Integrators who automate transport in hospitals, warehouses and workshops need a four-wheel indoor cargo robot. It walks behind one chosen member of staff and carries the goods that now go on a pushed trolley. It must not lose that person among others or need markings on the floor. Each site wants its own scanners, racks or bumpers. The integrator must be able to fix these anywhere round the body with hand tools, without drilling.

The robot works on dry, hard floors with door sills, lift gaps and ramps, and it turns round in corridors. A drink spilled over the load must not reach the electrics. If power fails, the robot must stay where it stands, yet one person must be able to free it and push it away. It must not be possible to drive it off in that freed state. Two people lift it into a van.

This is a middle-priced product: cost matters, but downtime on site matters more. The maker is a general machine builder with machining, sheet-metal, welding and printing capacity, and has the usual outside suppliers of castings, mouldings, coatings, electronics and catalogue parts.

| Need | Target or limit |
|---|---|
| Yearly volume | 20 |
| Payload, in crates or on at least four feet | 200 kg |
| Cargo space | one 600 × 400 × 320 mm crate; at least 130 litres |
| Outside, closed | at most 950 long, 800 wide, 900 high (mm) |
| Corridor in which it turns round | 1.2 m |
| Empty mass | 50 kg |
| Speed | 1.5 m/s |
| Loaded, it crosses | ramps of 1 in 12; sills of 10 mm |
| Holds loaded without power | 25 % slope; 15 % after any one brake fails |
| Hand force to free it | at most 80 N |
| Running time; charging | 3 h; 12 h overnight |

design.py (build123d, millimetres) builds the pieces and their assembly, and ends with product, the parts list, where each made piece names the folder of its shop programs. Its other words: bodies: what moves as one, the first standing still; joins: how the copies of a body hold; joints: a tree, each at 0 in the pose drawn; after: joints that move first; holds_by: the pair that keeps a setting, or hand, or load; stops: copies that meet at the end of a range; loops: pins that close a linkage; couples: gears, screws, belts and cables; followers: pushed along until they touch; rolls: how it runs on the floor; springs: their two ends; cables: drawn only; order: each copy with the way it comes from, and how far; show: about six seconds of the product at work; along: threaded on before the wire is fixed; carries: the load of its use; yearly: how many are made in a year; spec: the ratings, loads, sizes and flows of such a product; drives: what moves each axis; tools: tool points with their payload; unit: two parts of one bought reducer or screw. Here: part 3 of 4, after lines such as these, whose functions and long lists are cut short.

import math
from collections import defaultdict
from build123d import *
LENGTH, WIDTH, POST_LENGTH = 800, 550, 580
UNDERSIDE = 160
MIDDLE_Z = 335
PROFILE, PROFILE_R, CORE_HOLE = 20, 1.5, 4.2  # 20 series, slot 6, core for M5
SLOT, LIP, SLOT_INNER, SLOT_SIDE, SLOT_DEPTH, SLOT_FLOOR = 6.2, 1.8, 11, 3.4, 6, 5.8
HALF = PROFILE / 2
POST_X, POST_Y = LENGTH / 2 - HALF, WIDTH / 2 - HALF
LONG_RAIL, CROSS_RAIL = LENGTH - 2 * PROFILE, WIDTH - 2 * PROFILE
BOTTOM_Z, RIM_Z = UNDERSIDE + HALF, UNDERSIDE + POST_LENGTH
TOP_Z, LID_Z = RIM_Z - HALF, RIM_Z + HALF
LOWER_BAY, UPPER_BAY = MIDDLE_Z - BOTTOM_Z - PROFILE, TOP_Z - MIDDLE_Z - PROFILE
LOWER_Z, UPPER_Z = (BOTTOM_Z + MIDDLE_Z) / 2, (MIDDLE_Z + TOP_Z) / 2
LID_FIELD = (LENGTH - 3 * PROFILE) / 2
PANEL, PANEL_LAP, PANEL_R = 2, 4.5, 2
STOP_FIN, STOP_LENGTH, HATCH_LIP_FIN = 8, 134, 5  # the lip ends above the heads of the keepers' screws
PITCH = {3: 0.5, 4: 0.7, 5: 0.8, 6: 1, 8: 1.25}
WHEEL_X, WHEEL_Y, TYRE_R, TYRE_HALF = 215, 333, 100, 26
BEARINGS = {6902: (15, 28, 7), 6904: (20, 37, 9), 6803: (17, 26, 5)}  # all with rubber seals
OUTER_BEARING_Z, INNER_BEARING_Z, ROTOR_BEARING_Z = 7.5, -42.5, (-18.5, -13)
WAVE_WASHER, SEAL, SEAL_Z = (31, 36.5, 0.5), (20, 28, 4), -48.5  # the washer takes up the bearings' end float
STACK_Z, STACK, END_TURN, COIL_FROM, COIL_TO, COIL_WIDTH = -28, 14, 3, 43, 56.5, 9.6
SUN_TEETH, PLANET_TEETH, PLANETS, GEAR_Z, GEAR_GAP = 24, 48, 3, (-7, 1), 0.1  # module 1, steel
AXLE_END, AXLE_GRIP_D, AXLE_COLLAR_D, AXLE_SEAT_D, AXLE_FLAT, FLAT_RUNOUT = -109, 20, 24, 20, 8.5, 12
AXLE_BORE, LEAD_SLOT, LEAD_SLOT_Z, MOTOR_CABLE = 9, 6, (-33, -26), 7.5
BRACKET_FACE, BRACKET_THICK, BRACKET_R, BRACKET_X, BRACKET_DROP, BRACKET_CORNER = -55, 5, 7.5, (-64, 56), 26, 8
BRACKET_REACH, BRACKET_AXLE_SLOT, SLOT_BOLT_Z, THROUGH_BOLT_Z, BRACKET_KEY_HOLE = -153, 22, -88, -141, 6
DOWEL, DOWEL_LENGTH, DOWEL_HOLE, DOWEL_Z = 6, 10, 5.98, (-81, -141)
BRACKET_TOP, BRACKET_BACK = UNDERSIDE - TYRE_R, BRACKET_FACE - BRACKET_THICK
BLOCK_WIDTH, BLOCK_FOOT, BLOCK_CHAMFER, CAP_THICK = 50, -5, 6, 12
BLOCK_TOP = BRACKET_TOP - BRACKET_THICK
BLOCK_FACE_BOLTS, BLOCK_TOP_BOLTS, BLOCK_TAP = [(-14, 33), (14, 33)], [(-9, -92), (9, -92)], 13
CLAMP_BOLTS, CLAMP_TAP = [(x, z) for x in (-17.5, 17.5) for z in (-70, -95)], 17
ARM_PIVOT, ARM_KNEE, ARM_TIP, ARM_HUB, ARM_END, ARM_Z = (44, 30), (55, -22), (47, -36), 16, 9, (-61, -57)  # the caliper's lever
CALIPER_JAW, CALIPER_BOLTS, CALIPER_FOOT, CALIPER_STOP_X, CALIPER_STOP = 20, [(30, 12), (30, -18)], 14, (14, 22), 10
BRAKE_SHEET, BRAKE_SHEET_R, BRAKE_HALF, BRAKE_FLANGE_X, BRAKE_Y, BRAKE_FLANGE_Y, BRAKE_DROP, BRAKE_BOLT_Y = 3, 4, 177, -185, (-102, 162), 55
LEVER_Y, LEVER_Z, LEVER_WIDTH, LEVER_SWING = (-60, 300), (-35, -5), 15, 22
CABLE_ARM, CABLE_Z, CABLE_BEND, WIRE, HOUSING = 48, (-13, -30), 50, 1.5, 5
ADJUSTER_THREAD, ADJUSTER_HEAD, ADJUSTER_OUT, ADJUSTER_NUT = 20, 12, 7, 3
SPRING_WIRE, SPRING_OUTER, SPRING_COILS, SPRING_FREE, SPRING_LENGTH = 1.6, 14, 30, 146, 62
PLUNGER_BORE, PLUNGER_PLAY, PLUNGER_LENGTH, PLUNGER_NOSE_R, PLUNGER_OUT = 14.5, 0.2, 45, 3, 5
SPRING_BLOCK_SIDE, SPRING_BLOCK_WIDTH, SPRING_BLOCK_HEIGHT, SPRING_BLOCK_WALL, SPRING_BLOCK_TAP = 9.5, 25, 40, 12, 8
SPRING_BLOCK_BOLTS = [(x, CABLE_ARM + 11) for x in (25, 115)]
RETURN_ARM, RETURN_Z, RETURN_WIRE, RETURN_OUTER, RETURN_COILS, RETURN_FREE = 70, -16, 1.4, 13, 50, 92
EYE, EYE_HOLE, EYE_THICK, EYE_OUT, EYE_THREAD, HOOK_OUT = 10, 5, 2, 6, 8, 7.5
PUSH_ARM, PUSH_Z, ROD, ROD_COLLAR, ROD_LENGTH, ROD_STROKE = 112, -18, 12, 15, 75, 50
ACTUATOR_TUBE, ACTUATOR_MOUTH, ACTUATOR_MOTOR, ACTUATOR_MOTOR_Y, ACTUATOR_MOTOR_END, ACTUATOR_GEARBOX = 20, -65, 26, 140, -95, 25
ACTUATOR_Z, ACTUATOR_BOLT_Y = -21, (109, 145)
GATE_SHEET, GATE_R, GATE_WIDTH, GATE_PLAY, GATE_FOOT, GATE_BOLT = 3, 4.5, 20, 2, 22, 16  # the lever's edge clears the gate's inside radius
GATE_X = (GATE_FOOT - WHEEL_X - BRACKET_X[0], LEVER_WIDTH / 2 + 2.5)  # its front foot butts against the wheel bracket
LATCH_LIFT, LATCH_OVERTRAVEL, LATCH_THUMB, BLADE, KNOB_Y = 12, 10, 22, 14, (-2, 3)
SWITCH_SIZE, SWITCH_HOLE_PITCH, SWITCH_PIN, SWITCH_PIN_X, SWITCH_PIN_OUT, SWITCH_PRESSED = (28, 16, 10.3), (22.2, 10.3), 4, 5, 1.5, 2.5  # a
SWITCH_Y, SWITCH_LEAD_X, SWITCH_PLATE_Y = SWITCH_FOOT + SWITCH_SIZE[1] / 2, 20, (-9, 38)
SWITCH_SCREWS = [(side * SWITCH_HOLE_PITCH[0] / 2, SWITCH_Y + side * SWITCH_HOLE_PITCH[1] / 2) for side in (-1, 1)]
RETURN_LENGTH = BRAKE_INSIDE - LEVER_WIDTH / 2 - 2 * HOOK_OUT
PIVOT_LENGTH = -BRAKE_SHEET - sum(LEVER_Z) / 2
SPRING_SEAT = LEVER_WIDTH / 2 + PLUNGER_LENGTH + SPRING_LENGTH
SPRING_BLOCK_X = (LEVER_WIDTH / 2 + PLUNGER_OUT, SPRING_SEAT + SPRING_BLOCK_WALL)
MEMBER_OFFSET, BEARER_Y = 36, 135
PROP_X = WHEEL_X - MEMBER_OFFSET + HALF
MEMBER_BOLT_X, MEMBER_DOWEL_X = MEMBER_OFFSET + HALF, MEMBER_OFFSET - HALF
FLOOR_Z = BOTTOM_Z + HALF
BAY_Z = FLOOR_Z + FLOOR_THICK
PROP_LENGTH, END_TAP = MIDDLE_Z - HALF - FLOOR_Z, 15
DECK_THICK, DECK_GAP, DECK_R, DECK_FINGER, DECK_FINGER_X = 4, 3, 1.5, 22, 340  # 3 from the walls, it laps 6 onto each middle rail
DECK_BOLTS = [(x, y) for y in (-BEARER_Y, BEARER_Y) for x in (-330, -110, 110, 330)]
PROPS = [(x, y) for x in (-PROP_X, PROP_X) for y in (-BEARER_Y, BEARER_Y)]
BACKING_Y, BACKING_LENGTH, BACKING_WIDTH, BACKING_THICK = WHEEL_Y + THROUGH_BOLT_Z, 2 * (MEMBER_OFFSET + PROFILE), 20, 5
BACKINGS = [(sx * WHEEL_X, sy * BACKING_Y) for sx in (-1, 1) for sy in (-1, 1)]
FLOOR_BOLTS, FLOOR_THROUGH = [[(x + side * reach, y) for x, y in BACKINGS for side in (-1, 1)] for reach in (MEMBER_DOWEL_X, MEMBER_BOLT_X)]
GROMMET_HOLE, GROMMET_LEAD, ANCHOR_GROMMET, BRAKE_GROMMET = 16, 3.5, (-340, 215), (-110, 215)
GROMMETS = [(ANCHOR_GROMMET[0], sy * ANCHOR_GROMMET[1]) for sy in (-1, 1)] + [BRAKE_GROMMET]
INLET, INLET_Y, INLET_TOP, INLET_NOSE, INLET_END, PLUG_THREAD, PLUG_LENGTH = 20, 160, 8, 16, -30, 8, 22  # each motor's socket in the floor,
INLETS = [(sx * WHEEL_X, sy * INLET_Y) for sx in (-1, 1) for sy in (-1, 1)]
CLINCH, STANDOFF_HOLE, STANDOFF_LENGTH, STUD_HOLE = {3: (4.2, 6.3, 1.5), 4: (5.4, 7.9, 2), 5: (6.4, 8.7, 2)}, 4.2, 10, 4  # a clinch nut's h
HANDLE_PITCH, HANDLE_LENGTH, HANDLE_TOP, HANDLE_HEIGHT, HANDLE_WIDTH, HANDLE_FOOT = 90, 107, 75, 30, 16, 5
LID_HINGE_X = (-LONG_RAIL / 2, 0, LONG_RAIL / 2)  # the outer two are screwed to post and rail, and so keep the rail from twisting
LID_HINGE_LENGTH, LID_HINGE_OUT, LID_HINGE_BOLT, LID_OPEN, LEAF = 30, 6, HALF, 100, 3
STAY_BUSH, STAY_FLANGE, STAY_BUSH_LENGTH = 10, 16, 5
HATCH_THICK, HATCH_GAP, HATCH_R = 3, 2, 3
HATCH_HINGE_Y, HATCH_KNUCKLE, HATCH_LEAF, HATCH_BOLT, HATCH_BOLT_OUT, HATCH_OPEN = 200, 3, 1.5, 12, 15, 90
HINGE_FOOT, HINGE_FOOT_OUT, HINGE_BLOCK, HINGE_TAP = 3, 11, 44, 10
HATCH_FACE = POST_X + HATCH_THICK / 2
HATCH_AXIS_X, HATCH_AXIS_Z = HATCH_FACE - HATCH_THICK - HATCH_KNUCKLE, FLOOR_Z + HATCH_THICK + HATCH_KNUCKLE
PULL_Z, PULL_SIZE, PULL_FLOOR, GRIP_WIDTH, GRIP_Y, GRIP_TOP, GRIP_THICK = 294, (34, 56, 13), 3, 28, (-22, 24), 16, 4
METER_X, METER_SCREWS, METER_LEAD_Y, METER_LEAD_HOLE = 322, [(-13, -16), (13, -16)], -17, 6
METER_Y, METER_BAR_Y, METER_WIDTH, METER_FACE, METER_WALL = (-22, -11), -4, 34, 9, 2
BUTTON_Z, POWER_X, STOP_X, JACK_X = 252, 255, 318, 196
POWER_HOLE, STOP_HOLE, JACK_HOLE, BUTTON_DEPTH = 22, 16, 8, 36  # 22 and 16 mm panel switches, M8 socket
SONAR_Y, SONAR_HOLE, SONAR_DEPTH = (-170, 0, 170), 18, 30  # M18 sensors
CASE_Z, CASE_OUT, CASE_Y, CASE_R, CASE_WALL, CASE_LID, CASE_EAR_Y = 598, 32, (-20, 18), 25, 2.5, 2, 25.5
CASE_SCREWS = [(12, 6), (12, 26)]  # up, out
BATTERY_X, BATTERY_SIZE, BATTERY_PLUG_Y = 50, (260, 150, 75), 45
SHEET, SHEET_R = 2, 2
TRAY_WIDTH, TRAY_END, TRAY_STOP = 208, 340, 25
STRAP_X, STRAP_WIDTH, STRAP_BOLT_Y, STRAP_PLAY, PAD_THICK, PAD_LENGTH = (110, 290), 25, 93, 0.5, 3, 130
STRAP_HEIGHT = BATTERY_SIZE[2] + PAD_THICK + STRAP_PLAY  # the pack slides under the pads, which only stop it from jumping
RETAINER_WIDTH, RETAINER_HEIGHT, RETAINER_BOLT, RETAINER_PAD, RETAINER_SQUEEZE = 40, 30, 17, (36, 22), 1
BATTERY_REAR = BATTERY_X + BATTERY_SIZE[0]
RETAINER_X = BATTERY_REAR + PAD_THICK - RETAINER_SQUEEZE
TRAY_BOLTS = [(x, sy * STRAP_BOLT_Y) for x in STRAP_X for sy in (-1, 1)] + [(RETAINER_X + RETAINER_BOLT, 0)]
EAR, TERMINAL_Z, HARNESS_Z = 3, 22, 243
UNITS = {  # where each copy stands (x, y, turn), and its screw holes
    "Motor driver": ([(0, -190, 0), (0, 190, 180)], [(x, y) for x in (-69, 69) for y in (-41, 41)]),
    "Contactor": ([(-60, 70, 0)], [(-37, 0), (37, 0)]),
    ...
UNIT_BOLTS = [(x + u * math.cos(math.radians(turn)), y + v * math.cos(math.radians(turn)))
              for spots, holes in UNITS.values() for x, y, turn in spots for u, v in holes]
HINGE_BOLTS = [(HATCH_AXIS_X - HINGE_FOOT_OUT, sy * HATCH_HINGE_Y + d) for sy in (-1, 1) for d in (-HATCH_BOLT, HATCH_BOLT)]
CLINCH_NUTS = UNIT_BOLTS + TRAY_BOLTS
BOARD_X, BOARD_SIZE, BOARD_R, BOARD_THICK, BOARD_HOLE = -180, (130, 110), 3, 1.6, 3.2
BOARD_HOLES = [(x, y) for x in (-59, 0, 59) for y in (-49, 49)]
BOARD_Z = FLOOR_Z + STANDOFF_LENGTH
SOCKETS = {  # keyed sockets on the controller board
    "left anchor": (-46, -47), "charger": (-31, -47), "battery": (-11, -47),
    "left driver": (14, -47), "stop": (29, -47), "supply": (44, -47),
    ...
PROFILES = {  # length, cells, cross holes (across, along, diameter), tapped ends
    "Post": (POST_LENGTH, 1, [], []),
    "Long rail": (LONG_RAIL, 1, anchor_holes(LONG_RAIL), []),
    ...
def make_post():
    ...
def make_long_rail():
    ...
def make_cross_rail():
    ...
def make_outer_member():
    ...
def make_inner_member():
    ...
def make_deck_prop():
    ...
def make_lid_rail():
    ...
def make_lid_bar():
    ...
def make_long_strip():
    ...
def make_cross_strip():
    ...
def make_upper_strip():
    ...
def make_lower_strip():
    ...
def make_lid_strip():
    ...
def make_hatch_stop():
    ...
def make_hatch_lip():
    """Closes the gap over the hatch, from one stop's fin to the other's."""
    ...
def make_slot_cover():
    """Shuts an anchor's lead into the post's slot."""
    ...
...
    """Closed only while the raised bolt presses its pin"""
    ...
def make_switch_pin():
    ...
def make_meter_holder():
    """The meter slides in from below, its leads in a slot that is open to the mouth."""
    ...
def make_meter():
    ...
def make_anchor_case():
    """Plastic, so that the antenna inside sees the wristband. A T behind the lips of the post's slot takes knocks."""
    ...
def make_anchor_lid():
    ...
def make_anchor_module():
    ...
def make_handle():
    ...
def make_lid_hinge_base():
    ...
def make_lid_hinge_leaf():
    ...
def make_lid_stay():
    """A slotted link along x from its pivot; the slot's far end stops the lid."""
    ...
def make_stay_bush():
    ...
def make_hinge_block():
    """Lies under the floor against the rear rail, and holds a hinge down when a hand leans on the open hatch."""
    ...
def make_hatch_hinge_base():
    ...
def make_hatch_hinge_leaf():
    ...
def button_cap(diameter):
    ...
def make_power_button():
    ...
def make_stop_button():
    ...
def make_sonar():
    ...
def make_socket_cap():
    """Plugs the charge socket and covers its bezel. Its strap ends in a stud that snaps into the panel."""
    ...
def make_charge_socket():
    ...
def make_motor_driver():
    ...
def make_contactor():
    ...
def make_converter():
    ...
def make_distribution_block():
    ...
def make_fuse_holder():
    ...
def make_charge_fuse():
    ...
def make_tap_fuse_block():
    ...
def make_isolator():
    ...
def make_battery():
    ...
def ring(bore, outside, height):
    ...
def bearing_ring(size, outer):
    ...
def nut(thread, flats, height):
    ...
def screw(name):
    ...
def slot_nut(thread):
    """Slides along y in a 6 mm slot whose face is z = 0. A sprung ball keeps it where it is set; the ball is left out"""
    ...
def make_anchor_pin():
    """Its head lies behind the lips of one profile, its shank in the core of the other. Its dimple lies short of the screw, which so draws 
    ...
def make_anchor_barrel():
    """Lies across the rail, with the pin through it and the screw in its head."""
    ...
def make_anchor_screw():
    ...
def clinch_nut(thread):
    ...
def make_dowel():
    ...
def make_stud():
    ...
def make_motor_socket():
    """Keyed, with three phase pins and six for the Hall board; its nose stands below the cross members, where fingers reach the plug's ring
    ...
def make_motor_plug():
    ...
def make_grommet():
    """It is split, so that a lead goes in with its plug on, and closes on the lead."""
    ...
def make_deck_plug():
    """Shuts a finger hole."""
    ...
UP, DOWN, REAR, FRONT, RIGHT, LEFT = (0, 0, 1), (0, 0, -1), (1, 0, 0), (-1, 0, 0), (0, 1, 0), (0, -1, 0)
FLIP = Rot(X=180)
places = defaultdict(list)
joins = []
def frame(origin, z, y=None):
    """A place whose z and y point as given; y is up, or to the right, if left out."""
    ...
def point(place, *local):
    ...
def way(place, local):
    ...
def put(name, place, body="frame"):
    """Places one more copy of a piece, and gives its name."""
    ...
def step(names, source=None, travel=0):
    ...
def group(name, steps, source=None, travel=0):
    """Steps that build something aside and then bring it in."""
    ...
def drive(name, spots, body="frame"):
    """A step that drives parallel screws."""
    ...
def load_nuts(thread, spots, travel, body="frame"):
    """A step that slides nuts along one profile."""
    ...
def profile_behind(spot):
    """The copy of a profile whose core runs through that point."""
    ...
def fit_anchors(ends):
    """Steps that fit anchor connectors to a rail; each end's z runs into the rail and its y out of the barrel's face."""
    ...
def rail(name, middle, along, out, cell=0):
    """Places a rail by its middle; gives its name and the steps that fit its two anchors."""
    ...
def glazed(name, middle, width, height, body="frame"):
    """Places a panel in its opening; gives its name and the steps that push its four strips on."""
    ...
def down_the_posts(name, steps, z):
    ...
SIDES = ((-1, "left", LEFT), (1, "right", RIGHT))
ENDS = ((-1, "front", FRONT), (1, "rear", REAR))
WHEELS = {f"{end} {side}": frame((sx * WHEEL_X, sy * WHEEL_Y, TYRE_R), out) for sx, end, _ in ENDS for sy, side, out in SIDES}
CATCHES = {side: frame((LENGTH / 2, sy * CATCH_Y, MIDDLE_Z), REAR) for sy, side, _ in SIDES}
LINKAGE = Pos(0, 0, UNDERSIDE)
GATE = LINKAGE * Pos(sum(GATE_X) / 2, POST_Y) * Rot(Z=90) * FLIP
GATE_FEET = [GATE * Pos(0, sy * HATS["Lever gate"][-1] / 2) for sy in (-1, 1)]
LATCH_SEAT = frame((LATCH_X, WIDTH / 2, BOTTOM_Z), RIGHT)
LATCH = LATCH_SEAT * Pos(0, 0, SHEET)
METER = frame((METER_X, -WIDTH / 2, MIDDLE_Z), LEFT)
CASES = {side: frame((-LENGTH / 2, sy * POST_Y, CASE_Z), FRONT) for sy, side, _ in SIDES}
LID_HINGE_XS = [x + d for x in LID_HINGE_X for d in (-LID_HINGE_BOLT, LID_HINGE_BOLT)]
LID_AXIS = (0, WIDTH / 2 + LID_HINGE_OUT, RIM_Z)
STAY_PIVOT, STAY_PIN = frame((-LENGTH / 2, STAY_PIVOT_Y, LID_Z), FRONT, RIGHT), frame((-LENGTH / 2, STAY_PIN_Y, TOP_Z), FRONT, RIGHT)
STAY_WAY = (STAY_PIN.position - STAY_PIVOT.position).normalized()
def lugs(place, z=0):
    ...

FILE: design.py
def hinge_blocks():
    spots = [(LONG_RAIL / 2, sy * HATCH_HINGE_Y, BOTTOM_Z) for sy in (-1, 1)]
    return [load_nuts(5, [frame(spot, FRONT, RIGHT) for spot in spots], CROSS_RAIL), step([put("Hinge block", Pos(spot)) for spot in spots], FRONT, 10),
            drive("Cap screw M5x25", [frame(spot, FRONT) * Pos(0, 0, PROFILE) for spot in spots])]


def base_frame():
    (left, left_anchors), (right, right_anchors) = [rail("Long rail", (0, sy * POST_Y, BOTTOM_Z), REAR, out) for sy, _, out in SIDES]
    steps = [step(left)]
    for k, (axle, offset) in enumerate((sx * WHEEL_X, d) for sx in (-1, 1) for d in (-MEMBER_OFFSET, MEMBER_OFFSET)):
        outer, x = axle * offset > 0, axle + math.copysign(MEMBER_BOLT_X, offset)
        member, fitting = rail("Outer member" if outer else "Inner member", (axle + offset, 0, BOTTOM_Z), LEFT if offset > 0 else RIGHT, DOWN, -HALF)
        bolts = [WHEEL_Y + SLOT_BOLT_Z] + ([] if outer else [BRAKE_BOLT_Y])
        nuts = [load_nuts(5, [frame((x, sy * y, UNDERSIDE), DOWN) for sy in (-1, 1) for y in bolts], CROSS_RAIL),
                load_nuts(4, [frame((axle + math.copysign(MEMBER_DOWEL_X, offset), sy * BACKING_Y, FLOOR_Z), UP) for sy in (-1, 1)], CROSS_RAIL)]
        steps += group(f"member {k + 1}", [step(member), *nuts, *fitting], REAR, LONG_RAIL)
    steps += [step(right, REAR, LONG_RAIL), load_nuts(4, GATE_FEET, LONG_RAIL), load_nuts(4, lugs(LATCH_SEAT), LONG_RAIL), *left_anchors, *right_anchors]
    steps.append(step([put("Post", Pos(sx * POST_X, sy * POST_Y, UNDERSIDE)) for sx in (-1, 1) for sy in (-1, 1)], UP, 2 * PROFILE))
    for sx, end, out in ENDS:
        copy, fitting = rail("Cross rail", (sx * POST_X, 0, BOTTOM_Z), RIGHT, out)
        steps += group(f"{end} bottom rail", [step(copy), *(hinge_blocks() if out == REAR else []), *fitting], DOWN, 2 * PROFILE)
    return steps


def bay_floor():
    floor = put("Floor", Pos(0, 0, FLOOR_Z))
    nuts = [put("Clinch nut", Pos(x, y, FLOOR_Z) * FLIP) for x, y in CLINCH_NUTS]
    posts = [put("Standoff", Pos(BOARD_X + x, y, FLOOR_Z)) for x, y in BOARD_HOLES]
    grommets = [put("Grommet", Pos(x, y, FLOOR_Z)) for x, y in GROMMETS]
    inlets = [step([put("Motor socket", Pos(x, y, FLOOR_Z)) for x, y in INLETS], DOWN, 12), step([put("Motor socket nut", Pos(x, y, BAY_Z)) for x, y in INLETS], UP, 10)]
    joins.extend([[copy, floor, "press"] for copy in nuts + posts] + [[copy, floor, "snap"] for copy in grommets])
    steps = down_the_posts("floor", [step(floor), step(nuts + posts, DOWN, 15), step(grommets, UP, 8), *inlets], FLOOR_Z)
    return steps + [step([put("Backing plate", Pos(x, y, BAY_Z)) for x, y in BACKINGS], UP, 20),
                    drive("Button screw M4x12", [Pos(x, y, BAY_Z + BACKING_THICK) for x, y in FLOOR_BOLTS])]


def electrics():
    units = [put(name, Pos(x, y, BAY_Z) * Rot(Z=turn)) for name, (spots, _) in UNITS.items() for x, y, turn in spots]
    tray_top = BAY_Z + SHEET
    steps = [
        step(units, UP, 80), drive("Button screw M4x8", [Pos(x, y, BAY_Z + EAR) for x, y in UNIT_BOLTS]),
        step(put("Controller board", Pos(BOARD_X, 0, BOARD_Z)), UP, 80),
        drive("Button screw M3x6", [Pos(BOARD_X + x, y, BOARD_Z + BOARD_THICK) for x, y in BOARD_HOLES]),
        step(put("Battery tray", Pos(0, 0, BAY_Z)), UP, 100), step(put("Battery", Pos(BATTERY_X, 0, tray_top)), UP, 100),
    ]
    for k, x in enumerate(STRAP_X):
        strap, pad = put("Battery strap", Pos(x, 0, tray_top)), put("Battery pad", Pos(x, 0, tray_top + STRAP_HEIGHT - PAD_THICK))
        joins.append([pad, strap, "glue"])
        steps += group(f"strap {k + 1}", [step(strap), step(pad, DOWN, STRAP_HEIGHT)], UP, 100)
    retainer = put("Battery retainer", Pos(RETAINER_X, 0, tray_top))
    pad = put("Retainer pad", frame((RETAINER_X, 0, tray_top + RETAINER_HEIGHT - RETAINER_PAD[1] / 2 - 2), FRONT))
    joins.append([pad, retainer, "glue"])
    steps += group("retainer", [step(retainer), step(pad, FRONT, 10)], REAR, 10)
    return steps + [drive("Button screw M4x8", [Pos(x, y, tray_top + SHEET) for x, y in TRAY_BOLTS])]


def through_panel(parts, nut_name, place):
    """Steps that push a fitting through a panel and run its nut on from behind."""
    return [step([put(name, place) for name in parts], way(place, UP), BUTTON_DEPTH + 5),
            step(put(nut_name, place * Pos(0, 0, -PANEL) * FLIP), way(place, DOWN), BUTTON_DEPTH + 5)]


def on_control_panel(x):
    return frame((x, -POST_Y - PANEL / 2, BUTTON_Z), LEFT)


def on_front_panel(y):
    return frame((-POST_X - PANEL / 2, y, LOWER_Z), FRONT)


def lower_walls():
    _, controls = glazed("Control panel", frame((0, -POST_Y, LOWER_Z), LEFT), LONG_RAIL, LOWER_BAY)
    controls += through_panel(["Power button", "Power cap"], "Power button nut", on_control_panel(POWER_X))
    controls += through_panel(["Stop button", "Stop cap"], "Stop button nut", on_control_panel(STOP_X))
    controls += through_panel(["Charge socket"], "Charge socket nut", on_control_panel(JACK_X))
    cap = put("Socket cap", on_control_panel(JACK_X))
    joins.append([cap, "Control panel-1", "snap"])
    controls.append(step(cap, LEFT, 10))
    _, front = glazed("Front panel", frame((-POST_X, 0, LOWER_Z), FRONT), CROSS_RAIL, LOWER_BAY)
    for y in SONAR_Y:
        front += through_panel(["Sonar"], "Sonar nut", on_front_panel(y))
    sheet, plain = glazed("Bay panel", frame((0, POST_Y, LOWER_Z), RIGHT), LONG_RAIL, LOWER_BAY)
    grommet = put("Grommet", frame((SWITCH_LEAD_X, POST_Y - PANEL / 2, BOTTOM_Z + SWITCH_Y), RIGHT))
    joins.append([grommet, sheet, "snap"])
    plain.append(step(grommet, RIGHT, 8))
    return sum([down_the_posts(name, wall, BOTTOM_Z) for name, wall in (("control wall", controls), ("front wall", front), ("bay wall", plain))], [])


def middle_frame():
    (front, front_anchors), (rear, rear_anchors) = [rail("Cross rail", (sx * POST_X, 0, MIDDLE_Z), RIGHT, out) for sx, _, out in ENDS]
    bearers = [step(front)]
    for sy, side, out in SIDES:
        bearer, fitting = rail("Long rail", (0, sy * BEARER_Y, MIDDLE_Z), REAR, out)
        steps = [step(bearer), load_nuts(4, [frame((x, y, MIDDLE_Z + HALF), UP, REAR) for x, y in DECK_BOLTS if y * sy > 0], LONG_RAIL)]
        for sx, end, toward in ENDS:
            place = frame((sx * PROP_X, sy * BEARER_Y, FLOOR_Z), UP, out)
            prop = put("Deck prop", place)
            steps += group(f"{end} {side} prop", [step(prop), *fit_anchors([place * Pos(0, 0, PROP_LENGTH) * Rot(Y=180)])], toward, LONG_RAIL / 2)
        bearers += group(f"{side} bearer", steps + fitting, out, CROSS_RAIL / 2)
    catch_nuts = load_nuts(4, [spot for place in CATCHES.values() for spot in lugs(place)], CROSS_RAIL)
    lip = put("Hatch lip", frame((POST_X, 0, MIDDLE_Z - HALF), LEFT) * Pos(0, 0, STOP_FIN - CROSS_RAIL / 2))
    joins.append([lip, rear, "snap"])
    steps = down_the_posts("deck frame", bearers + [step(rear, RIGHT, CROSS_RAIL), step(lip, DOWN, 10), catch_nuts, *front_anchors, *rear_anchors], FLOOR_Z)
    steps.append(drive("Button screw M5x30", [Pos(x, y, UNDERSIDE) * FLIP for x, y in PROPS]))
    for sy, side, out in SIDES:
        copy, fitting = rail("Long rail", (0, sy * POST_Y, MIDDLE_Z), REAR, out)
        nuts = [load_nuts(4, lugs(METER), LONG_RAIL)] if sy < 0 else []
        steps += down_the_posts(f"{side} middle rail", [step(copy), *nuts, *fitting], MIDDLE_Z - HALF)
    return steps


def deck():
    top = MIDDLE_Z + HALF
    plate, plugs = put("Deck", Pos(0, 0, top)), [put("Deck plug", Pos(sx * DECK_FINGER_X, 0, top)) for sx in (-1, 1)]
    joins.extend([plug, plate, "snap"] for plug in plugs)
    return [step(plate, UP, POST_LENGTH), drive("Flat screw M4x8", [Pos(x, y, top + DECK_THICK) for x, y in DECK_BOLTS]), step(plugs, UP, 10)]


def upper_walls():
    """The four walls, then the deck's gasket, then the top rails."""
    steps = []
    walls = [(side, "Side panel", "Long rail", (0, sy * POST_Y), REAR, out) for sy, side, out in SIDES]
    walls += [(end, "End panel", "Cross rail", (sx * POST_X, 0), RIGHT, out) for sx, end, out in ENDS]
    for name, sheet, bar, (x, y), _, out in walls:
        steps += down_the_posts(f"{name} upper wall", glazed(sheet, frame((x, y, UPPER_Z), out), PROFILES[bar][0], UPPER_BAY)[1], MIDDLE_Z)
    gasket = put("Deck gasket", Pos(0, 0, MIDDLE_Z + HALF))
    joins.append([gasket, "Deck-1", "press"])
    steps.append(step(gasket, UP, POST_LENGTH))
    for name, _, bar, (x, y), along, out in walls:
        copy, fitting = rail(bar, (x, y, TOP_Z), along, out)
        nuts = [load_nuts(4, [frame((u, WIDTH / 2, TOP_Z), RIGHT, REAR) for u in LID_HINGE_XS[1:-1]], LONG_RAIL)] if out == RIGHT else []
        nuts += [load_nuts(5, [STAY_PIN], CROSS_RAIL)] if out == FRONT else []
        steps += down_the_posts(f"{name} top rail", [step(copy), *nuts, *fitting], TOP_Z - HALF)
    return steps + [load_nuts(4, [frame((sx * POST_X, WIDTH / 2, TOP_Z), RIGHT) for sx in (-1, 1)], PROFILE)]


def wall_fittings():
    steps = []
    for side, place in CASES.items():
        case, module, across = put("Anchor case", place), put("Anchor module", place), way(place, FRONT)
        joins.append([module, case, "glue"])
        ear = place * Pos(0, CASE_EAR_Y)
        closing = drive("Tapping screw", [place * Pos(-HALF, y, z) * Rot(Y=-90) for y, z in CASE_SCREWS])
        steps += down_the_posts(f"{side} anchor", [step(case), step(module, across, PROFILE), step(put("Anchor lid", place), across, 10), closing], CASE_Z + CASE_Y[0])
        steps += [load_nuts(4, [ear], RIM_Z - CASE_Z), drive("Button screw M4x8", [ear * Pos(0, 0, LEAF)])]
        foot_of_post = frame((*point(place, 0, 0, 0)[:2], UNDERSIDE), UP, REAR)
        cover = put("Slot cover", foot_of_post)
        joins.append([cover, profile_behind(point(foot_of_post, 0, HALF, PROFILE)), "snap"])
        steps.append(step(cover, FRONT, 10))
    meter = [step(put("Meter holder", METER)), step(put("Meter", METER), DOWN, 35), drive("Button screw M3x6", [METER * Pos(x, y, METER_FACE + METER_WALL) for x, y in METER_SCREWS])]
    return steps + group("meter", meter, LEFT, 20) + [drive("Button screw M4x8", lugs(METER, LEAF))]

def hatch_stops():
    steps = []
    for sy, _, out in SIDES:
        place = frame((POST_X, sy * CROSS_RAIL / 2, MIDDLE_Z - HALF - STOP_LENGTH / 2), DOWN if sy < 0 else UP, out)
        stop = put("Hatch stop", place * Pos(0, 0, -STOP_LENGTH / 2))
        joins.append([stop, profile_behind(point(place, 0, HALF, 0)), "snap"])
        steps.append(step(stop, way(place, LEFT), 10))
    return steps


def hatch():
    place = frame((HATCH_FACE - HATCH_THICK, 0, HATCH_AXIS_Z), REAR)
    door, pull = put("Hatch", place, "hatch"), frame((HATCH_FACE, 0, PULL_Z), REAR)
    studs = [put("Stud", place * Pos(x, y, HATCH_THICK) * FLIP, "hatch") for x, y in HATCH_STUDS]
    joins.extend([stud, door, "press"] for stud in studs)
    steps = [step(door), step(studs, REAR, 15), step([put("Keeper", spot, "hatch") for spot in CATCHES.values()], REAR, 10),
             drive("Tapping screw", [place * Pos(spot) * FLIP for spot in HATCH_KEEPER_HOLES], "hatch"),
             step(put("Pull base", pull, "hatch"), REAR, 10), step(put("Pull grip", pull, "hatch"), REAR, 20),
             drive("Flat screw M3x12", [place * Pos(spot) * FLIP for spot in HATCH_PULL_HOLES], "hatch")]
    for sy in (-1, 1):
        axis = frame((HATCH_AXIS_X, sy * HATCH_HINGE_Y, HATCH_AXIS_Z), LEFT)
        steps.append(step([put("Hatch hinge base", axis), put("Hatch hinge leaf", axis, "hatch")], FRONT, 15))
    steps.append(step([put("Hinge nut", place * Pos(x, y, -HATCH_LEAF) * FLIP, "hatch") for x, y in HATCH_STUDS], FRONT, 12))
    return group("hatch", steps, REAR, 50) + [drive("Button screw M4x12", [Pos(x, y, BAY_Z + HINGE_FOOT) for x, y in HINGE_BOLTS])]


def catches():
    steps = []
    for side, place in CATCHES.items():
        steps += [step([put("Catch body", place), put("Catch bolt", place, f"{side} bolt")], UP, 30), drive("Button screw M4x8", lugs(place, LEAF))]
    return steps


def lid():
    left, right = [put("Lid rail", frame((-LENGTH / 2, sy * POST_Y, LID_Z), REAR, out), "lid") for sy, _, out in SIDES]

    def bar(name, x, source):
        screws = [drive("Button screw M5x10", [frame((x, sy * (CROSS_RAIL / 2 + LIP), LID_Z), out)], "lid") for sy, _, out in SIDES]
        nuts = [load_nuts(5, [STAY_PIVOT], CROSS_RAIL, "lid")] if source == FRONT else []
        return group(name, [step(put("Lid bar", frame((x, -CROSS_RAIL / 2, LID_Z), RIGHT), "lid")), *nuts, *screws], source, LENGTH / 2 - abs(x) + PROFILE)

    steps = [step(left), *bar("middle bar", 0, REAR), step(right, REAR, LENGTH / 2 + PROFILE)]
    for sx, end, out in ENDS:
        field = glazed("Lid panel", Pos(sx * (LID_FIELD / 2 + HALF), 0, LID_Z), LID_FIELD, CROSS_RAIL, "lid")[1]
        steps += group(f"{end} field", field, out, LENGTH / 2 + PROFILE) + bar(f"{end} bar", sx * POST_X, out)
    top = Pos(0, -POST_Y, LID_Z + HALF)
    feet = [top * Pos(sx * HANDLE_PITCH / 2, 0) * Rot(Z=90) for sx in (-1, 1)]
    steps += [load_nuts(5, feet, LENGTH, "lid"), step(put("Handle", top, "lid"), UP, 10), drive("Cap screw M5x10", [f * Pos(0, 0, HANDLE_FOOT) for f in feet], "lid"),
              load_nuts(4, [frame((x, WIDTH / 2, LID_Z), RIGHT, REAR) for x in LID_HINGE_XS], LENGTH, "lid")]
    steps = group("lid", steps, UP, 30)
    for x in LID_HINGE_X:
        axis = Pos(x, 0) * frame(LID_AXIS, REAR)
        steps.append(step([put("Lid hinge base", axis), put("Lid hinge leaf", axis, "lid")], RIGHT, 20))
    return steps + [drive("Button screw M4x8", [frame((x, WIDTH / 2 + LEAF, z), RIGHT) for x in LID_HINGE_XS], body) for z, body in ((TOP_Z, "frame"), (LID_Z, "lid"))]


def lid_stay():
    link = Plane(point(STAY_PIVOT, 0, 0, 0.2), x_dir=STAY_WAY, z_dir=FRONT).location
    steps = [step(put("Lid stay", link, "stay"), FRONT, 10)]
    for place, body in ((STAY_PIVOT, "lid"), (STAY_PIN, "frame")):
        steps += [step(put("Stay bush", place, body), FRONT, 10), drive("Button screw M5x10", [place * Pos(0, 0, STAY_BUSH_LENGTH)], body)]
    return steps


def hub_motor(name, place):
    """Places the parts of one bought hub motor, and gives their names."""
    wheel, rotor = f"{name} wheel", f"{name} rotor"
    parts = [put(piece, place) for piece in ("Axle", "Axle clip", "Stator carrier", "Stator core", "Winding", "Hall board", "Planet carrier")]
    parts += [put("Planet gear", place * Pos(spot)) for spot in PLANET_SPOTS] + [put(piece, place, rotor) for piece in ("Magnet ring", "Rotor bell")]
    parts += [put(piece, place, wheel) for piece in ("Hub shell", "Hub cover", "Hub cap", "Rim flange", "Tyre")]
    parts += [put(piece, place * Pos(0, 0, z), wheel) for piece, z in (("Ring gear", GEAR_Z[0]), ("Wave washer", INNER_BEARING_Z - WAVE_WASHER[2]), ("Shaft seal", SEAL_Z))]
    for size, z, body in ((6902, OUTER_BEARING_Z, wheel), (6904, INNER_BEARING_Z, wheel), *[(6803, z, rotor) for z in ROTOR_BEARING_Z]):
        parts += [put(f"Bearing {size} inner", place * Pos(0, 0, z)), put(f"Bearing {size} outer", place * Pos(0, 0, z), body)]
    return parts


def wheel_drive(name, place):
    body, motor = f"{name} wheel", hub_motor(name, place)
    bracket, seat, cap, caliper = [put(piece, place) for piece in ("Wheel bracket", "Axle block", "Axle cap", "Brake caliper")]
    dowels = [put("Dowel", place * Pos(x, BLOCK_TOP, z) * Rot(X=-90)) for x, z in DOWELS]
    joins.extend([[cap, motor[0], "clamp"], *[[dowel, bracket, "press"] for dowel in dowels]])

    def from_inside(spots, z):
        return [place * Pos(x, y, z) * FLIP for x, y in spots]

    steps = [step(bracket), step(dowels, UP, DOWEL_LENGTH), step(seat, DOWN, 100),
             drive("Button screw M6x16", [place * Pos(x, y, BRACKET_FACE) for x, y in BLOCK_FACE_BOLTS]),
             drive("Cap screw M6x16", [place * Pos(x, BRACKET_TOP, z) * Rot(X=-90) for x, z in BLOCK_TOP_BOLTS])]
    steps = group(f"{name} bracket", steps, DOWN, 30)
    for bolt, spots in (("Cap screw M5x10", SLOT_BOLTS), ("Cap screw M5x35", THROUGH_BOLTS)):
        steps.append(drive(bolt, [place * Pos(x, BLOCK_TOP, z) * Rot(X=90) for x, z in spots]))
    steps += group(f"{name} motor", [step(motor), step(put("Brake disc", place, body), way(place, DOWN), 65),
                                     drive("Button screw M5x10", from_inside(DISC_BOLT_SPOTS, DISC_BACK), body)], DOWN, 60)
    return steps + [step(cap, DOWN, 30), drive("Cap screw M8x30", [place * Pos(x, -AXLE_FLAT - CAP_THICK, z) * Rot(X=90) for x, z in CLAMP_BOLTS]),
                    step([caliper, put("Caliper lever", place, f"{name} caliper")], way(place, REAR), 50), drive("Cap screw M5x10", from_inside(CALIPER_BOLTS, BRACKET_BACK))]


def on_flange(y, z):
    """A place on the outside of the brake frame's flange."""
    return LINKAGE * frame((BRAKE_FLANGE_X, y, z), FRONT)


BLOCKS = {"front": LINKAGE * Rot(Z=180), "rear": LINKAGE}
BORES = {f"{end} {side}": BLOCKS[end] * frame((0, CABLE_ARM, CABLE_Z[sx == sy]), REAR) for sx, end, _ in ENDS for sy, side, _ in SIDES}  # z runs out along each wire
RETURN = on_flange(RETURN_ARM, RETURN_Z) * Pos(0, 0, -BRAKE_SHEET - HOOK_OUT) * FLIP


def spring_block(end, place):
    """Each plunger is drawn in by its own wire, which stays clipped at the adjuster until the lever is on."""
    steps, outward, inward = [step(put("Spring block", place))], way(place, REAR), way(place, FRONT)
    for _, side, _ in SIDES:
        name, bore = f"{end} {side}", BORES[f"{end} {side}"]
        adjuster = [step(put("Cable adjuster", bore * Pos(0, 0, SPRING_BLOCK_X[1] + ADJUSTER_OUT))),
                    step(put("Adjuster nut", bore * Pos(0, 0, SPRING_BLOCK_X[1])), inward, ADJUSTER_THREAD)]
        steps += group(f"{name} adjuster", adjuster, outward, ADJUSTER_THREAD)
        steps += [step(put("Brake spring", bore * Pos(0, 0, SPRING_SEAT - SPRING_LENGTH)), inward, SPRING_SEAT),
                  step(put("Brake plunger", bore * Pos(0, 0, LEVER_WIDTH / 2), f"{name} plunger"), inward, PLUNGER_LENGTH)]
    return [*group(f"{end} spring block", steps, DOWN, 20), drive("Button screw M4x10", [place * Pos(spot) for spot in SPRING_BLOCK_BOLTS])]


def brake_linkage():
    plate, middle = put("Brake frame", LINKAGE), LINKAGE * Pos(0, 0, sum(LEVER_Z) / 2)
    pivot_nut, eye_nut = put("Pivot nut", LINKAGE), put("Clinch nut", on_flange(RETURN_ARM, RETURN_Z))
    joins.extend([[pivot_nut, plate, "press"], [eye_nut, plate, "press"]])
    steps = [step(plate), step(pivot_nut, UP, 5), step(eye_nut, FRONT, 5), step(put("Spring eye", RETURN * Pos(0, 0, -HOOK_OUT)), REAR, EYE_THREAD + 2),
             step([put("Brake actuator", LINKAGE), put("Actuator rod", LINKAGE * frame((-LEVER_WIDTH / 2, PUSH_ARM, PUSH_Z), REAR), "actuator rod")], DOWN, BRAKE_DROP),
             drive("Button screw M4x8", [on_flange(y, ACTUATOR_Z) for y in ACTUATOR_BOLT_Y])]
    for end, place in BLOCKS.items():
        steps += spring_block(end, place)
    lever = [step(put("Brake lever", LINKAGE, "brake lever")),
             step(put("Spring eye", RETURN * Pos(0, 0, RETURN_LENGTH + HOOK_OUT) * FLIP, "brake lever"), FRONT, EYE_THREAD + 2),
             step(put("Pivot bush", middle), UP, PIVOT_LENGTH), step(put("Pivot bush", middle * FLIP), DOWN, PIVOT_LENGTH)]
    steps += group("lever", lever, DOWN, SPRING_BLOCK_HEIGHT + 5)
    steps += [drive("Button screw M5x40", [middle * FLIP * Pos(0, 0, PIVOT_LENGTH)]), step(put("Return spring", RETURN), DOWN, BRAKE_DROP)]
    gate, buffer = put("Lever gate", GATE), put("Lever buffer", middle * frame((GATE_X[0], POST_Y, 0), REAR))
    joins.append([buffer, gate, "glue"])
    return [*group("brake linkage", steps, DOWN, 30), drive("Button screw M5x8", [LINKAGE * Pos(x, y, -BRAKE_SHEET) * FLIP for x, y in BRAKE_BOLTS]),
            *group("gate", [step(gate), step(buffer, REAR, 10)], DOWN, 40), drive("Button screw M4x8", [foot * Pos(0, 0, GATE_SHEET) for foot in GATE_FEET])]


def hand_release():
    plate, nuts = put("Switch plate", LATCH_SEAT), [put("Switch nut", LATCH_SEAT * Pos(spot) * FLIP) for spot in SWITCH_SCREWS]
    joins.extend([copy, plate, "press"] for copy in nuts)
    return [*group("switch plate", [step(plate), step(nuts, LEFT, 5)], RIGHT, 20),
            step([put("Release latch", LATCH), put("Release bolt", LATCH * Pos(0, LATCH_LIFT), "release bolt")], RIGHT, 20), drive("Button screw M4x10", lugs(LATCH, LEAF)),
            step([put("Release switch", LATCH), put("Switch pin", LATCH * SWITCH_PIN_PLACE, "switch pin")], UP, 25),
            drive("Button screw M3x16", [LATCH * Pos(x, y, SWITCH_SIZE[2]) for x, y in SWITCH_SCREWS])]


order = base_frame() + bay_floor() + electrics() + hatch_stops() + hatch() + lower_walls() + middle_frame() + catches() + wall_fittings()
for wheel_name, wheel_place in WHEELS.items():
    order += wheel_drive(wheel_name, wheel_place)
order += [step([put("Motor plug", Pos(x, y, FLOOR_Z + INLET_END)) for x, y in INLETS], DOWN, PLUG_THREAD + 2)]
order += brake_linkage() + hand_release() + deck() + upper_walls() + lid() + lid_stay()


# ================================================================ Cables

def lead(d, colour, *corners, radius=None, ends=("frame", "frame")):
    """A cable from corner to corner, each rounded to a little over three diameters unless a radius is given."""
    corners = [Vector(c) for c in corners]
    ways = [(b - a).normalized() for a, b in zip(corners, corners[1:])]
    marks = [(ends[0], corners[0], ways[0])]
    for corner, before, after in zip(corners[1:], ways, ways[1:]):
        cut = max((radius or 3.4 * d) * math.tan(math.radians(before.get_angle(after)) / 2), d)
        marks += [("frame", corner - before * cut, before), ("frame", corner + after * cut, after)]
    marks.append((ends[1], corners[-1], ways[-1]))
    return {"d": d, "finish": colour if colour.endswith("steel") else f"{colour} plastic",
            "through": [[body, [round(v, 2) for v in at], [round(v, 3) for v in to]] for body, at, to in marks]}


def onto(socket, z, shift=0):
    """The last two corners of a cable that comes down onto a socket of the controller board."""
    x, y = SOCKETS[socket]
    return (BOARD_X + x + shift, y, z), (BOARD_X + x + shift, y, BOARD_Z + BOARD_THICK + 1)


def terminal(name, x, y, z, k=0):
    """A point on a bought unit."""
    u, v, turn = UNITS[name][0][k]
    return Vector(point(Pos(u, v, BAY_Z) * Rot(Z=turn), x, y, z))


def rising(start, z):
    """The first two corners of a cable that leaves a terminal upward."""
    return start, (start.X, start.Y, z)


def wheel_leads(place):
    """The motor's own cable to its plug, and the phase and Hall leads from the socket to the driver."""
    sx, sy, run = math.copysign(1, place.position.X), math.copysign(1, place.position.Y), BAY_Z + TERMINAL_Z
    x, y, top = sx * WHEEL_X, sy * INLET_Y, FLOOR_Z + INLET_TOP
    return [lead(MOTOR_CABLE, "black", point(place, 0, 0, STACK_Z - END_TURN + 0.3), (x, y, TYRE_R), (x, y, FLOOR_Z + INLET_END - PLUG_LENGTH)),
            lead(6.5, "black", (x - sx * 4, y, top), (x - sx * 4, y, run + 10), (sx * 160, y, run + 10), (sx * 110, y, run), (sx * 75, y, run)),
            lead(4.5, "grey", (x + sx * 5, y, top), (x + sx * 5, y, run + 28), (sx * 130, sy * 195, run), (sx * 72, sy * 195, run))]


def brake_cable(name, place):
    """The lined housing from an adjuster to the caliper's stop, and the wire in it from the plunger to the caliper's lever."""
    bore, arm_z = BORES[name], sum(ARM_Z) / 2
    near = place.position.X * way(place, REAR)[0] < 0  # the stop faces the end of the robot at which this wheel stands
    bends = [point(bore, 0, 0, WHEEL_X + 95), point(place, -95 if near else -105, ARM_TIP[1], arm_z)]
    seats = [point(bore, 0, 0, SPRING_BLOCK_X[1] + ADJUSTER_OUT + ADJUSTER_HEAD / 2), point(place, CALIPER_STOP_X[0] + 4, ARM_TIP[1], arm_z)]
    return [lead(HOUSING, "black", seats[0], *bends, seats[1], radius=CABLE_BEND),
            lead(WIRE, "stainless steel", point(bore, 0, 0, LEVER_WIDTH / 2 + NIPPLE_SEAT), *bends, point(place, ARM_TIP[0] - ARM_END / 2, ARM_TIP[1], arm_z),
                 radius=CABLE_BEND, ends=(f"{name} plunger", f"{name} caliper"))]


def sensor_leads():
    leads = []
    for sy, side, _ in SIDES:
        slot = [point(CASES[side], 0, y, z) for y, z in ((-7, 6), (-14, 6), (-27, -3.6), (UNDERSIDE - 18 - CASE_Z, -3.6))]
        x, y = ANCHOR_GROMMET
        leads.append(lead(GROMMET_LEAD, "black", *slot, (x, sy * y, UNDERSIDE - 18), (x, sy * y, HARNESS_Z), *onto(f"{side} anchor", HARNESS_Z)))
    for y, side in zip(SONAR_Y, ("left", "middle", "right")):
        back = [point(on_front_panel(y), 0, 0, -SONAR_DEPTH - reach) for reach in ((0, 30) if y else (0,))]
        leads.append(lead(3, "grey", *back, *onto(f"{side} sonar", LOWER_Z)))
    return leads


def power_leads():
    run, high, aisle = BAY_Z + TERMINAL_Z, HARNESS_Z + 7, TRAY_WIDTH / 2 + 8
    plug, fuse = BATTERY_REAR + 12, terminal("Fuse holder", 0, 0, TERMINAL_Z)
    switch_in, switch_out = terminal("Isolator", 26, 0, TERMINAL_Z), terminal("Isolator", -26, 0, TERMINAL_Z)
    live, switched = terminal("Contactor", 15, 0, 40), terminal("Contactor", -15, 0, 40)
    plus, minus = terminal("Distribution block", -10, 20, 30), terminal("Distribution block", 10, -15, 30)
    feed = [terminal("Converter", 27, y, 36) for y in (13, 3)]
    taps_in = [terminal("Tap fuse block", x, 12, 28) for x in (7, -7)]
    to_converter, to_precharge, from_precharge = [terminal("Tap fuse block", x, -12, 28) for x in (10, 4, -7)]
    charge_in, charge_out = [terminal("Charge fuse", 0, y, 24) for y in (-12, 12)]
    return [
        lead(6, "red", (plug, BATTERY_PLUG_Y + 6, run), (fuse.X, BATTERY_PLUG_Y + 6, run), terminal("Fuse holder", 0, -35, TERMINAL_Z)),
        lead(6, "red", terminal("Fuse holder", 0, 35, TERMINAL_Z), (fuse.X, switch_in.Y, run), switch_in),
        lead(6, "red", switch_out, (245, switch_out.Y, run), (245, aisle, run), (100, aisle, run), (50, aisle, high), (live.X, aisle, high), *rising(live, high)[::-1]),
        lead(6, "red", *rising(switched, high), (switched.X, plus.Y, high), *rising(plus, high)[::-1]),
        lead(6, "black", (plug, BATTERY_PLUG_Y - 6, run), (fuse.X, BATTERY_PLUG_Y - 6, run), (fuse.X, -aisle, run), (100, -aisle, run), (50, -aisle, high),
             (minus.X, -aisle, high), *rising(minus, high)[::-1]),
        *[lead(8, "black", terminal("Distribution block", 0, sy * 35, TERMINAL_Z), terminal("Motor driver", 0, 58, TERMINAL_Z, k)) for k, sy in enumerate((-1, 1))],
        lead(3, "red", *rising(live + (5, -5, 0), high - 12), *rising(taps_in[0], high - 12)[::-1]),
        lead(3, "red", *rising(switched + (-6, -4, 0), high - 12), *rising(taps_in[1], high - 12)[::-1]),
        lead(2.5, "red", *rising(to_converter, high - 12), *rising(feed[0], high - 12)[::-1]),
        lead(2.5, "black", *rising(minus + (2, -14, 0), high - 18), *rising(feed[1], high - 18)[::-1]),
        lead(4, "red", *rising(terminal("Converter", -27, 0, 36), high - 10), *onto("supply", high - 10)),
        lead(2, "red", *rising(to_precharge, high - 28), *onto("precharge", high - 28, 1.3)),
        lead(2, "red", *rising(from_precharge, high - 21), *onto("precharge", high - 21, -1.3)),
        lead(4, "black", point(on_control_panel(JACK_X), 0, 0, -13), (JACK_X, -222, BUTTON_Z), (BOARD_X - 60, -222, BUTTON_Z), *onto("charger", BUTTON_Z)),
        lead(4, "black", *onto("battery", high + 28)[::-1], (BOARD_X + 50, charge_in.Y, high + 28), *rising(charge_in, high + 28)[::-1]),
        lead(4, "black", *rising(charge_out, BAY_Z + 58), (charge_out.X, -BATTERY_PLUG_Y, BAY_Z + 58), (BATTERY_REAR + 8, -BATTERY_PLUG_Y, BAY_Z + 58)),
    ]


def control_leads():
    remote, low, meter = terminal("Converter", 27, -12, 36), HARNESS_Z - 12, point(METER, 0, METER_LEAD_Y, LEAF + 0.3)
    switch, inside = point(LATCH, -SWITCH_SIZE[0] / 2, SWITCH_Y, SWITCH_SIZE[2] / 2), (SWITCH_LEAD_X, POST_Y - 17)
    leads = [
        lead(GROMMET_LEAD, "yellow", switch, (SWITCH_LEAD_X, *switch[1:]), (*inside, switch[2]), (*inside, 262), *onto("release", 262)),
        lead(3.5, "green", point(on_control_panel(POWER_X), 0, 0, -BUTTON_DEPTH), (POWER_X, -205, BUTTON_Z), (remote.X, -205, BUTTON_Z), *rising(remote, BUTTON_Z)[::-1]),
        lead(3.5, "yellow", point(on_control_panel(STOP_X), 0, 0, -BUTTON_DEPTH), (STOP_X, -195, BUTTON_Z), (240, -195, 260), (-125, -195, 260), *onto("stop", 260)),
        lead(3, "yellow", *rising(terminal("Contactor", 0, 14, 40), HARNESS_Z - 2), *onto("contactor", HARNESS_Z - 2)),
        lead(GROMMET_LEAD, "orange", (BRAKE_GROMMET[0], ACTUATOR_MOTOR_Y + ACTUATOR_MOTOR / 2, UNDERSIDE + ACTUATOR_Z), (*BRAKE_GROMMET, UNDERSIDE + ACTUATOR_Z),
             (*BRAKE_GROMMET, BUTTON_Z), *onto("brake", BUTTON_Z)),
    ]
    for pole, colour in ((-1, "red"), (0, "yellow"), (1, "black")):
        x, y, z = METER_X + 2.1 * pole, -185 + 2 * pole, 268 + 2 * pole
        pin = [Vector(corner) + (0, 2.5 * pole, 0) for corner in onto("meter", z)]
        leads.append(lead(1.3, colour, (x, *meter[1:]), (x, y, meter[2]), (240, y, z), (-100, y, z), *pin))
    for k, (sy, side, _) in enumerate(SIDES):
        bend = terminal("Motor driver", -40, 67, TERMINAL_Z, k)
        leads.append(lead(3, "blue", terminal("Motor driver", -40, 55, TERMINAL_Z, k), *rising(bend, low), (-120, bend.Y, low), *onto(f"{side} driver", low)))
    return leads


def copies(name, shape):
    return [place * shape for place in places[name]]


def screws(name):
    return copies(name, screw(name))


if __name__ == "__main__":
    assembly = Compound(children=[
        *copies("Long rail", make_long_rail()),  # Long rail
        *copies("Anchor barrel", make_anchor_barrel()),  # Anchor barrel
        *copies("Anchor pin", make_anchor_pin()),  # Anchor pin
        *copies("Anchor screw", make_anchor_screw()),  # Anchor screw
        *copies("Outer member", make_outer_member()),  # Outer member
        *copies("Slot nut M5", slot_nut(5)),  # Slot nut M5
        *copies("Slot nut M4", slot_nut(4)),  # Slot nut M4
        *copies("Inner member", make_inner_member()),  # Inner member
        *copies("Post", make_post()),  # Post
        *copies("Cross rail", make_cross_rail()),  # Cross rail
        *copies("Hinge block", make_hinge_block()),  # Hinge block
        *copies("Floor", make_floor()),  # Floor
        *copies("Backing plate", make_backing_plate()),  # Backing plate
        *copies("Clinch nut", clinch_nut(4)),  # Clinch nut
        *copies("Standoff", ring(3, STANDOFF_HOLE, STANDOFF_LENGTH)),  # Standoff
        *copies("Grommet", make_grommet()),  # Grommet
        *copies("Motor socket", make_motor_socket()),  # Motor socket
        *copies("Motor socket nut", nut(INLET, 26, 5)),  # Motor socket nut
        *copies("Motor driver", make_motor_driver()),  # Motor driver
        *copies("Contactor", make_contactor()),  # Contactor
        *copies("Converter", make_converter()),  # Converter
        *copies("Distribution block", make_distribution_block()),  # Distribution block
        *copies("Fuse holder", make_fuse_holder()),  # Fuse holder
        *copies("Charge fuse", make_charge_fuse()),  # Charge fuse
        *copies("Tap fuse block", make_tap_fuse_block()),  # Tap fuse block
        *copies("Isolator", make_isolator()),  # Isolator
        *copies("Controller board", make_controller_board()),  # Controller board
        *copies("Battery tray", make_battery_tray()),  # Battery tray
        *copies("Battery", make_battery()),  # Battery
        *copies("Battery strap", make_battery_strap()),  # Battery strap
        *copies("Battery pad", make_battery_pad()),  # Battery pad
        *copies("Battery retainer", make_battery_retainer()),  # Battery retainer
        *copies("Retainer pad", make_retainer_pad()),  # Retainer pad
        *copies("Hatch stop", make_hatch_stop()),  # Hatch stop
        *copies("Hatch lip", make_hatch_lip()),  # Hatch lip
        *copies("Hatch", make_hatch()),  # Hatch
        *copies("Stud", make_stud()),  # Stud
        *copies("Keeper", make_keeper()),  # Keeper
        *copies("Pull base", make_pull_base()),  # Pull base
        *copies("Pull grip", make_pull_grip()),  # Pull grip
        *copies("Hatch hinge base", make_hatch_hinge_base()),  # Hatch hinge base
        *copies("Hatch hinge leaf", make_hatch_hinge_leaf()),  # Hatch hinge leaf
        *copies("Hinge nut", nut(4, 7, 5)),  # Hinge nut
        *copies("Control panel", make_control_panel()),  # Control panel
        *copies("Long strip", make_long_strip()),  # Long strip
        *copies("Lower strip", make_lower_strip()),  # Lower strip
        *copies("Power button", make_power_button()),  # Power button
        *copies("Power cap", button_cap(17)),  # Power cap
        *copies("Power button nut", nut(POWER_HOLE, 26, 3)),  # Power button nut
        *copies("Stop button", make_stop_button()),  # Stop button
        *copies("Stop cap", button_cap(12)),  # Stop cap
        *copies("Stop button nut", nut(STOP_HOLE, 19, 3)),  # Stop button nut
        *copies("Charge socket", make_charge_socket()),  # Charge socket
        *copies("Charge socket nut", nut(JACK_HOLE, 13, 4)),  # Charge socket nut
        *copies("Socket cap", make_socket_cap()),  # Socket cap
        *copies("Front panel", make_front_panel()),  # Front panel
        *copies("Cross strip", make_cross_strip()),  # Cross strip
        *copies("Sonar", make_sonar()),  # Sonar
        *copies("Sonar nut", nut(SONAR_HOLE, 22, 3)),  # Sonar nut
        *copies("Bay panel", make_bay_panel()),  # Bay panel
        *copies("Deck prop", make_deck_prop()),  # Deck prop
        *copies("Catch body", make_catch_body()),  # Catch body
        *copies("Catch bolt", make_catch_bolt()),  # Catch bolt
        *copies("Deck", make_deck()),  # Deck
        *copies("Deck gasket", make_deck_gasket()),  # Deck gasket
        *copies("Deck plug", make_deck_plug()),  # Deck plug
        *copies("Side panel", make_side_panel()),  # Side panel
        *copies("Upper strip", make_upper_strip()),  # Upper strip
        *copies("End panel", make_end_panel()),  # End panel
        *copies("Anchor case", make_anchor_case()),  # Anchor case
        *copies("Anchor module", make_anchor_module()),  # Anchor module
        *copies("Anchor lid", make_anchor_lid()),  # Anchor lid
        *copies("Slot cover", make_slot_cover()),  # Slot cover
        *copies("Meter holder", make_meter_holder()),  # Meter holder
        *copies("Meter", make_meter()),  # Meter
        *copies("Axle", make_axle()),  # Axle
        *copies("Axle clip", make_axle_clip()),  # Axle clip
        *copies("Stator carrier", make_stator_carrier()),  # Stator carrier
        *copies("Stator core", make_stator_core()),  # Stator core
        *copies("Winding", make_winding()),  # Winding
        *copies("Planet carrier", make_planet_carrier()),  # Planet carrier
        *copies("Planet gear", make_planet_gear()),  # Planet gear
        *copies("Rotor bell", make_rotor_bell()),  # Rotor bell
        *copies("Ring gear", make_ring_gear()),  # Ring gear
        *copies("Wheel bracket", make_wheel_bracket()),  # Wheel bracket
        *copies("Dowel", make_dowel()),  # Dowel
        *copies("Axle block", make_axle_block()),  # Axle block
        *copies("Axle cap", make_axle_cap()),  # Axle cap
        *copies("Brake caliper", make_caliper()),  # Brake caliper
        *copies("Caliper lever", make_caliper_lever()),  # Caliper lever
        *copies("Hub shell", make_hub_shell()),  # Hub shell
        *copies("Magnet ring", make_magnet_ring()),  # Magnet ring
        *copies("Hub cover", make_hub_cover()),  # Hub cover
        *copies("Hub cap", make_hub_cap()),  # Hub cap

        *copies("Brake disc", make_brake_disc()),  # Brake disc
        *copies("Tyre", make_tyre()),  # Tyre
        *copies("Rim flange", make_rim_flange()),  # Rim flange
        *copies("Bearing 6902 inner", bearing_ring(BEARINGS[6902], False)),  # Bearing 6902 inner
        *copies("Bearing 6902 outer", bearing_ring(BEARINGS[6902], True)),  # Bearing 6902 outer
        *copies("Bearing 6904 inner", bearing_ring(BEARINGS[6904], False)),  # Bearing 6904 inner
        *copies("Bearing 6904 outer", bearing_ring(BEARINGS[6904], True)),  # Bearing 6904 outer
        *copies("Bearing 6803 inner", bearing_ring(BEARINGS[6803], False)),  # Bearing 6803 inner
        *copies("Bearing 6803 outer", bearing_ring(BEARINGS[6803], True)),  # Bearing 6803 outer
        *copies("Wave washer", ring(*WAVE_WASHER)),  # Wave washer
        *copies("Shaft seal", ring(*SEAL)),  # Shaft seal
        *copies("Hall board", make_hall_board()),  # Hall board
        *copies("Motor plug", make_motor_plug()),  # Motor plug
        *copies("Brake frame", make_brake_frame()),  # Brake frame
        *copies("Pivot nut", clinch_nut(5)),  # Pivot nut
        *copies("Spring eye", make_spring_eye()),  # Spring eye
        *copies("Cable adjuster", make_cable_adjuster()),  # Cable adjuster
        *copies("Adjuster nut", nut(6, 10, ADJUSTER_NUT)),  # Adjuster nut
        *copies("Brake actuator", make_brake_actuator()),  # Brake actuator
        *copies("Actuator rod", make_actuator_rod()),  # Actuator rod
        *copies("Brake lever", make_brake_lever()),  # Brake lever
        *copies("Pivot bush", make_pivot_bush()),  # Pivot bush
        *copies("Brake spring", make_brake_spring()),  # Brake spring
        *copies("Spring block", make_spring_block()),  # Spring block
        *copies("Brake plunger", make_brake_plunger()),  # Brake plunger
        *copies("Return spring", make_return_spring()),  # Return spring
        *copies("Lever gate", make_lever_gate()),  # Lever gate
        *copies("Lever buffer", make_lever_buffer()),  # Lever buffer
        *copies("Release latch", make_release_latch()),  # Release latch
        *copies("Release bolt", make_release_bolt()),  # Release bolt
        *copies("Switch plate", make_switch_plate()),  # Switch plate
        *copies("Switch nut", clinch_nut(3)),  # Switch nut
        *copies("Release switch", make_release_switch()),  # Release switch
        *copies("Switch pin", make_switch_pin()),  # Switch pin
        *copies("Lid rail", make_lid_rail()),  # Lid rail
        *copies("Lid bar", make_lid_bar()),  # Lid bar
        *copies("Lid panel", make_lid_panel()),  # Lid panel
        *copies("Lid strip", make_lid_strip()),  # Lid strip
        *copies("Handle", make_handle()),  # Handle
        *copies("Lid hinge base", make_lid_hinge_base()),  # Lid hinge base
        *copies("Lid hinge leaf", make_lid_hinge_leaf()),  # Lid hinge leaf
        *copies("Lid stay", make_lid_stay()),  # Lid stay
        *copies("Stay bush", make_stay_bush()),  # Stay bush
        *screws("Cap screw M5x10"),  # Cap screw M5x10
        *screws("Cap screw M5x25"),  # Cap screw M5x25
        *screws("Cap screw M5x35"),  # Cap screw M5x35
        *screws("Cap screw M6x16"),  # Cap screw M6x16
        *screws("Cap screw M8x30"),  # Cap screw M8x30
        *screws("Button screw M3x6"),  # Button screw M3x6
        *screws("Button screw M3x16"),  # Button screw M3x16
        *screws("Button screw M4x8"),  # Button screw M4x8
        *screws("Button screw M4x10"),  # Button screw M4x10
        *screws("Button screw M4x12"),  # Button screw M4x12
        *screws("Button screw M5x8"),  # Button screw M5x8
        *screws("Button screw M5x10"),  # Button screw M5x10
        *screws("Button screw M5x30"),  # Button screw M5x30
        *screws("Button screw M5x40"),  # Button screw M5x40
        *screws("Button screw M6x16"),  # Button screw M6x16
        *screws("Flat screw M3x12"),  # Flat screw M3x12
        *screws("Flat screw M4x8"),  # Flat screw M4x8
        *screws("Tapping screw"),  # Tapping screw
    ])


def made(name, material, finish, **more):
    return name, {"folder": name.lower().replace(" ", "_"), "material": material, "finish": finish, **more}


def thread(male, size, start, end, pitch=None):
    return {"male": male, "d": size, "pitch": pitch or PITCH[size], "from": list(start), "to": list(end)}


def unit(what, finish, material, grams, *threads):
    return {"bought": what, "finish": finish, "material": material, "grams": grams, **({"threads": list(threads)} if threads else {})}


def barrel_thread(size):
    return thread(True, size, (0, 0, 0), (0, 0, -14), 1)


def back_nut(size, grams):
    return unit(f"panel nut M{size}x1", "nickel", "brass", grams, thread(False, size, (0, 0, 0), (0, 0, 3), 1))


HUB = "hub motor wheel 36 V 300 W with planetary reducer 5 to 1, no freewheel, sealed, bonded solid tyre 200 x 50, axle 20 in tempered C45, wheel load 150 kg"
HUB_PARTS = {  # finish, material, grams
    "Axle": ("zinc steel", "steel C45", 237), "Axle clip": ("blackened steel", "spring steel", 1.5), "Stator carrier": ("aluminium", "aluminium", 75), "Stator core": ("dark grey steel", "steel", 530),
    "Winding": ("copper", "copper", 200), "Hall board": ("green plastic", "FR4", 5), "Magnet ring": ("nickel", "steel", 275), "Rotor bell": ("steel", "steel", 200),
    "Planet carrier": ("steel", "steel", 100), "Planet gear": ("steel", "steel", 70), "Ring gear": ("steel", "steel", 175),
    "Hub shell": ("#1d1d20 paint", "aluminium", 600), "Hub cap": ("aluminium", "aluminium", 1), "Rim flange": ("aluminium", "aluminium", 26),
    "Tyre": ("#262628 rubber", "rubber", 600), "Wave washer": ("blackened steel", "spring steel", 1), "Shaft seal": ("black rubber", "rubber NBR", 3),
    **{f"Bearing {size} {race}": ("steel", "steel", grams)
       for size, both in ((6902, (6, 10)), (6904, (13, 24)), (6803, (3, 5))) for race, grams in zip(("inner", "outer"), both)},
}
CALIPER = "cable-pulled disc caliper for a 120 disc, 1.5 mm of pad for 17 of wire, with return spring, both pads adjustable"
ACTUATOR = "linear actuator 24 V 20 W, 250 N, stroke 50, with end switch and a magnetic clutch that frees the rod without power"
RELEASE_LATCH = "slide bolt with return spring 6 N for 20 series"
RELEASE_SWITCH = "sealed microswitch V3 with lead, normally open, 24 V 5 A, 2 N, pin travel 4"
LID_HINGE = "friction torque hinge for 20 series, 3 N m"
HATCH_HINGE = "flap hinge 40 long, with a 3 mm foot"
CATCH = "slide bolt catch with detents for 20 series"
ANCHOR = "anchor connector for 20 series"
POWER_BUTTON = "latching push button 22 mm, ring lit, 48 V 5 A"
STOP_BUTTON = "latching stop button 16 mm, normally closed, 24 V 5 A"

product = {
    "name": "Four-wheel cargo follower robot",
    "yearly": 20,
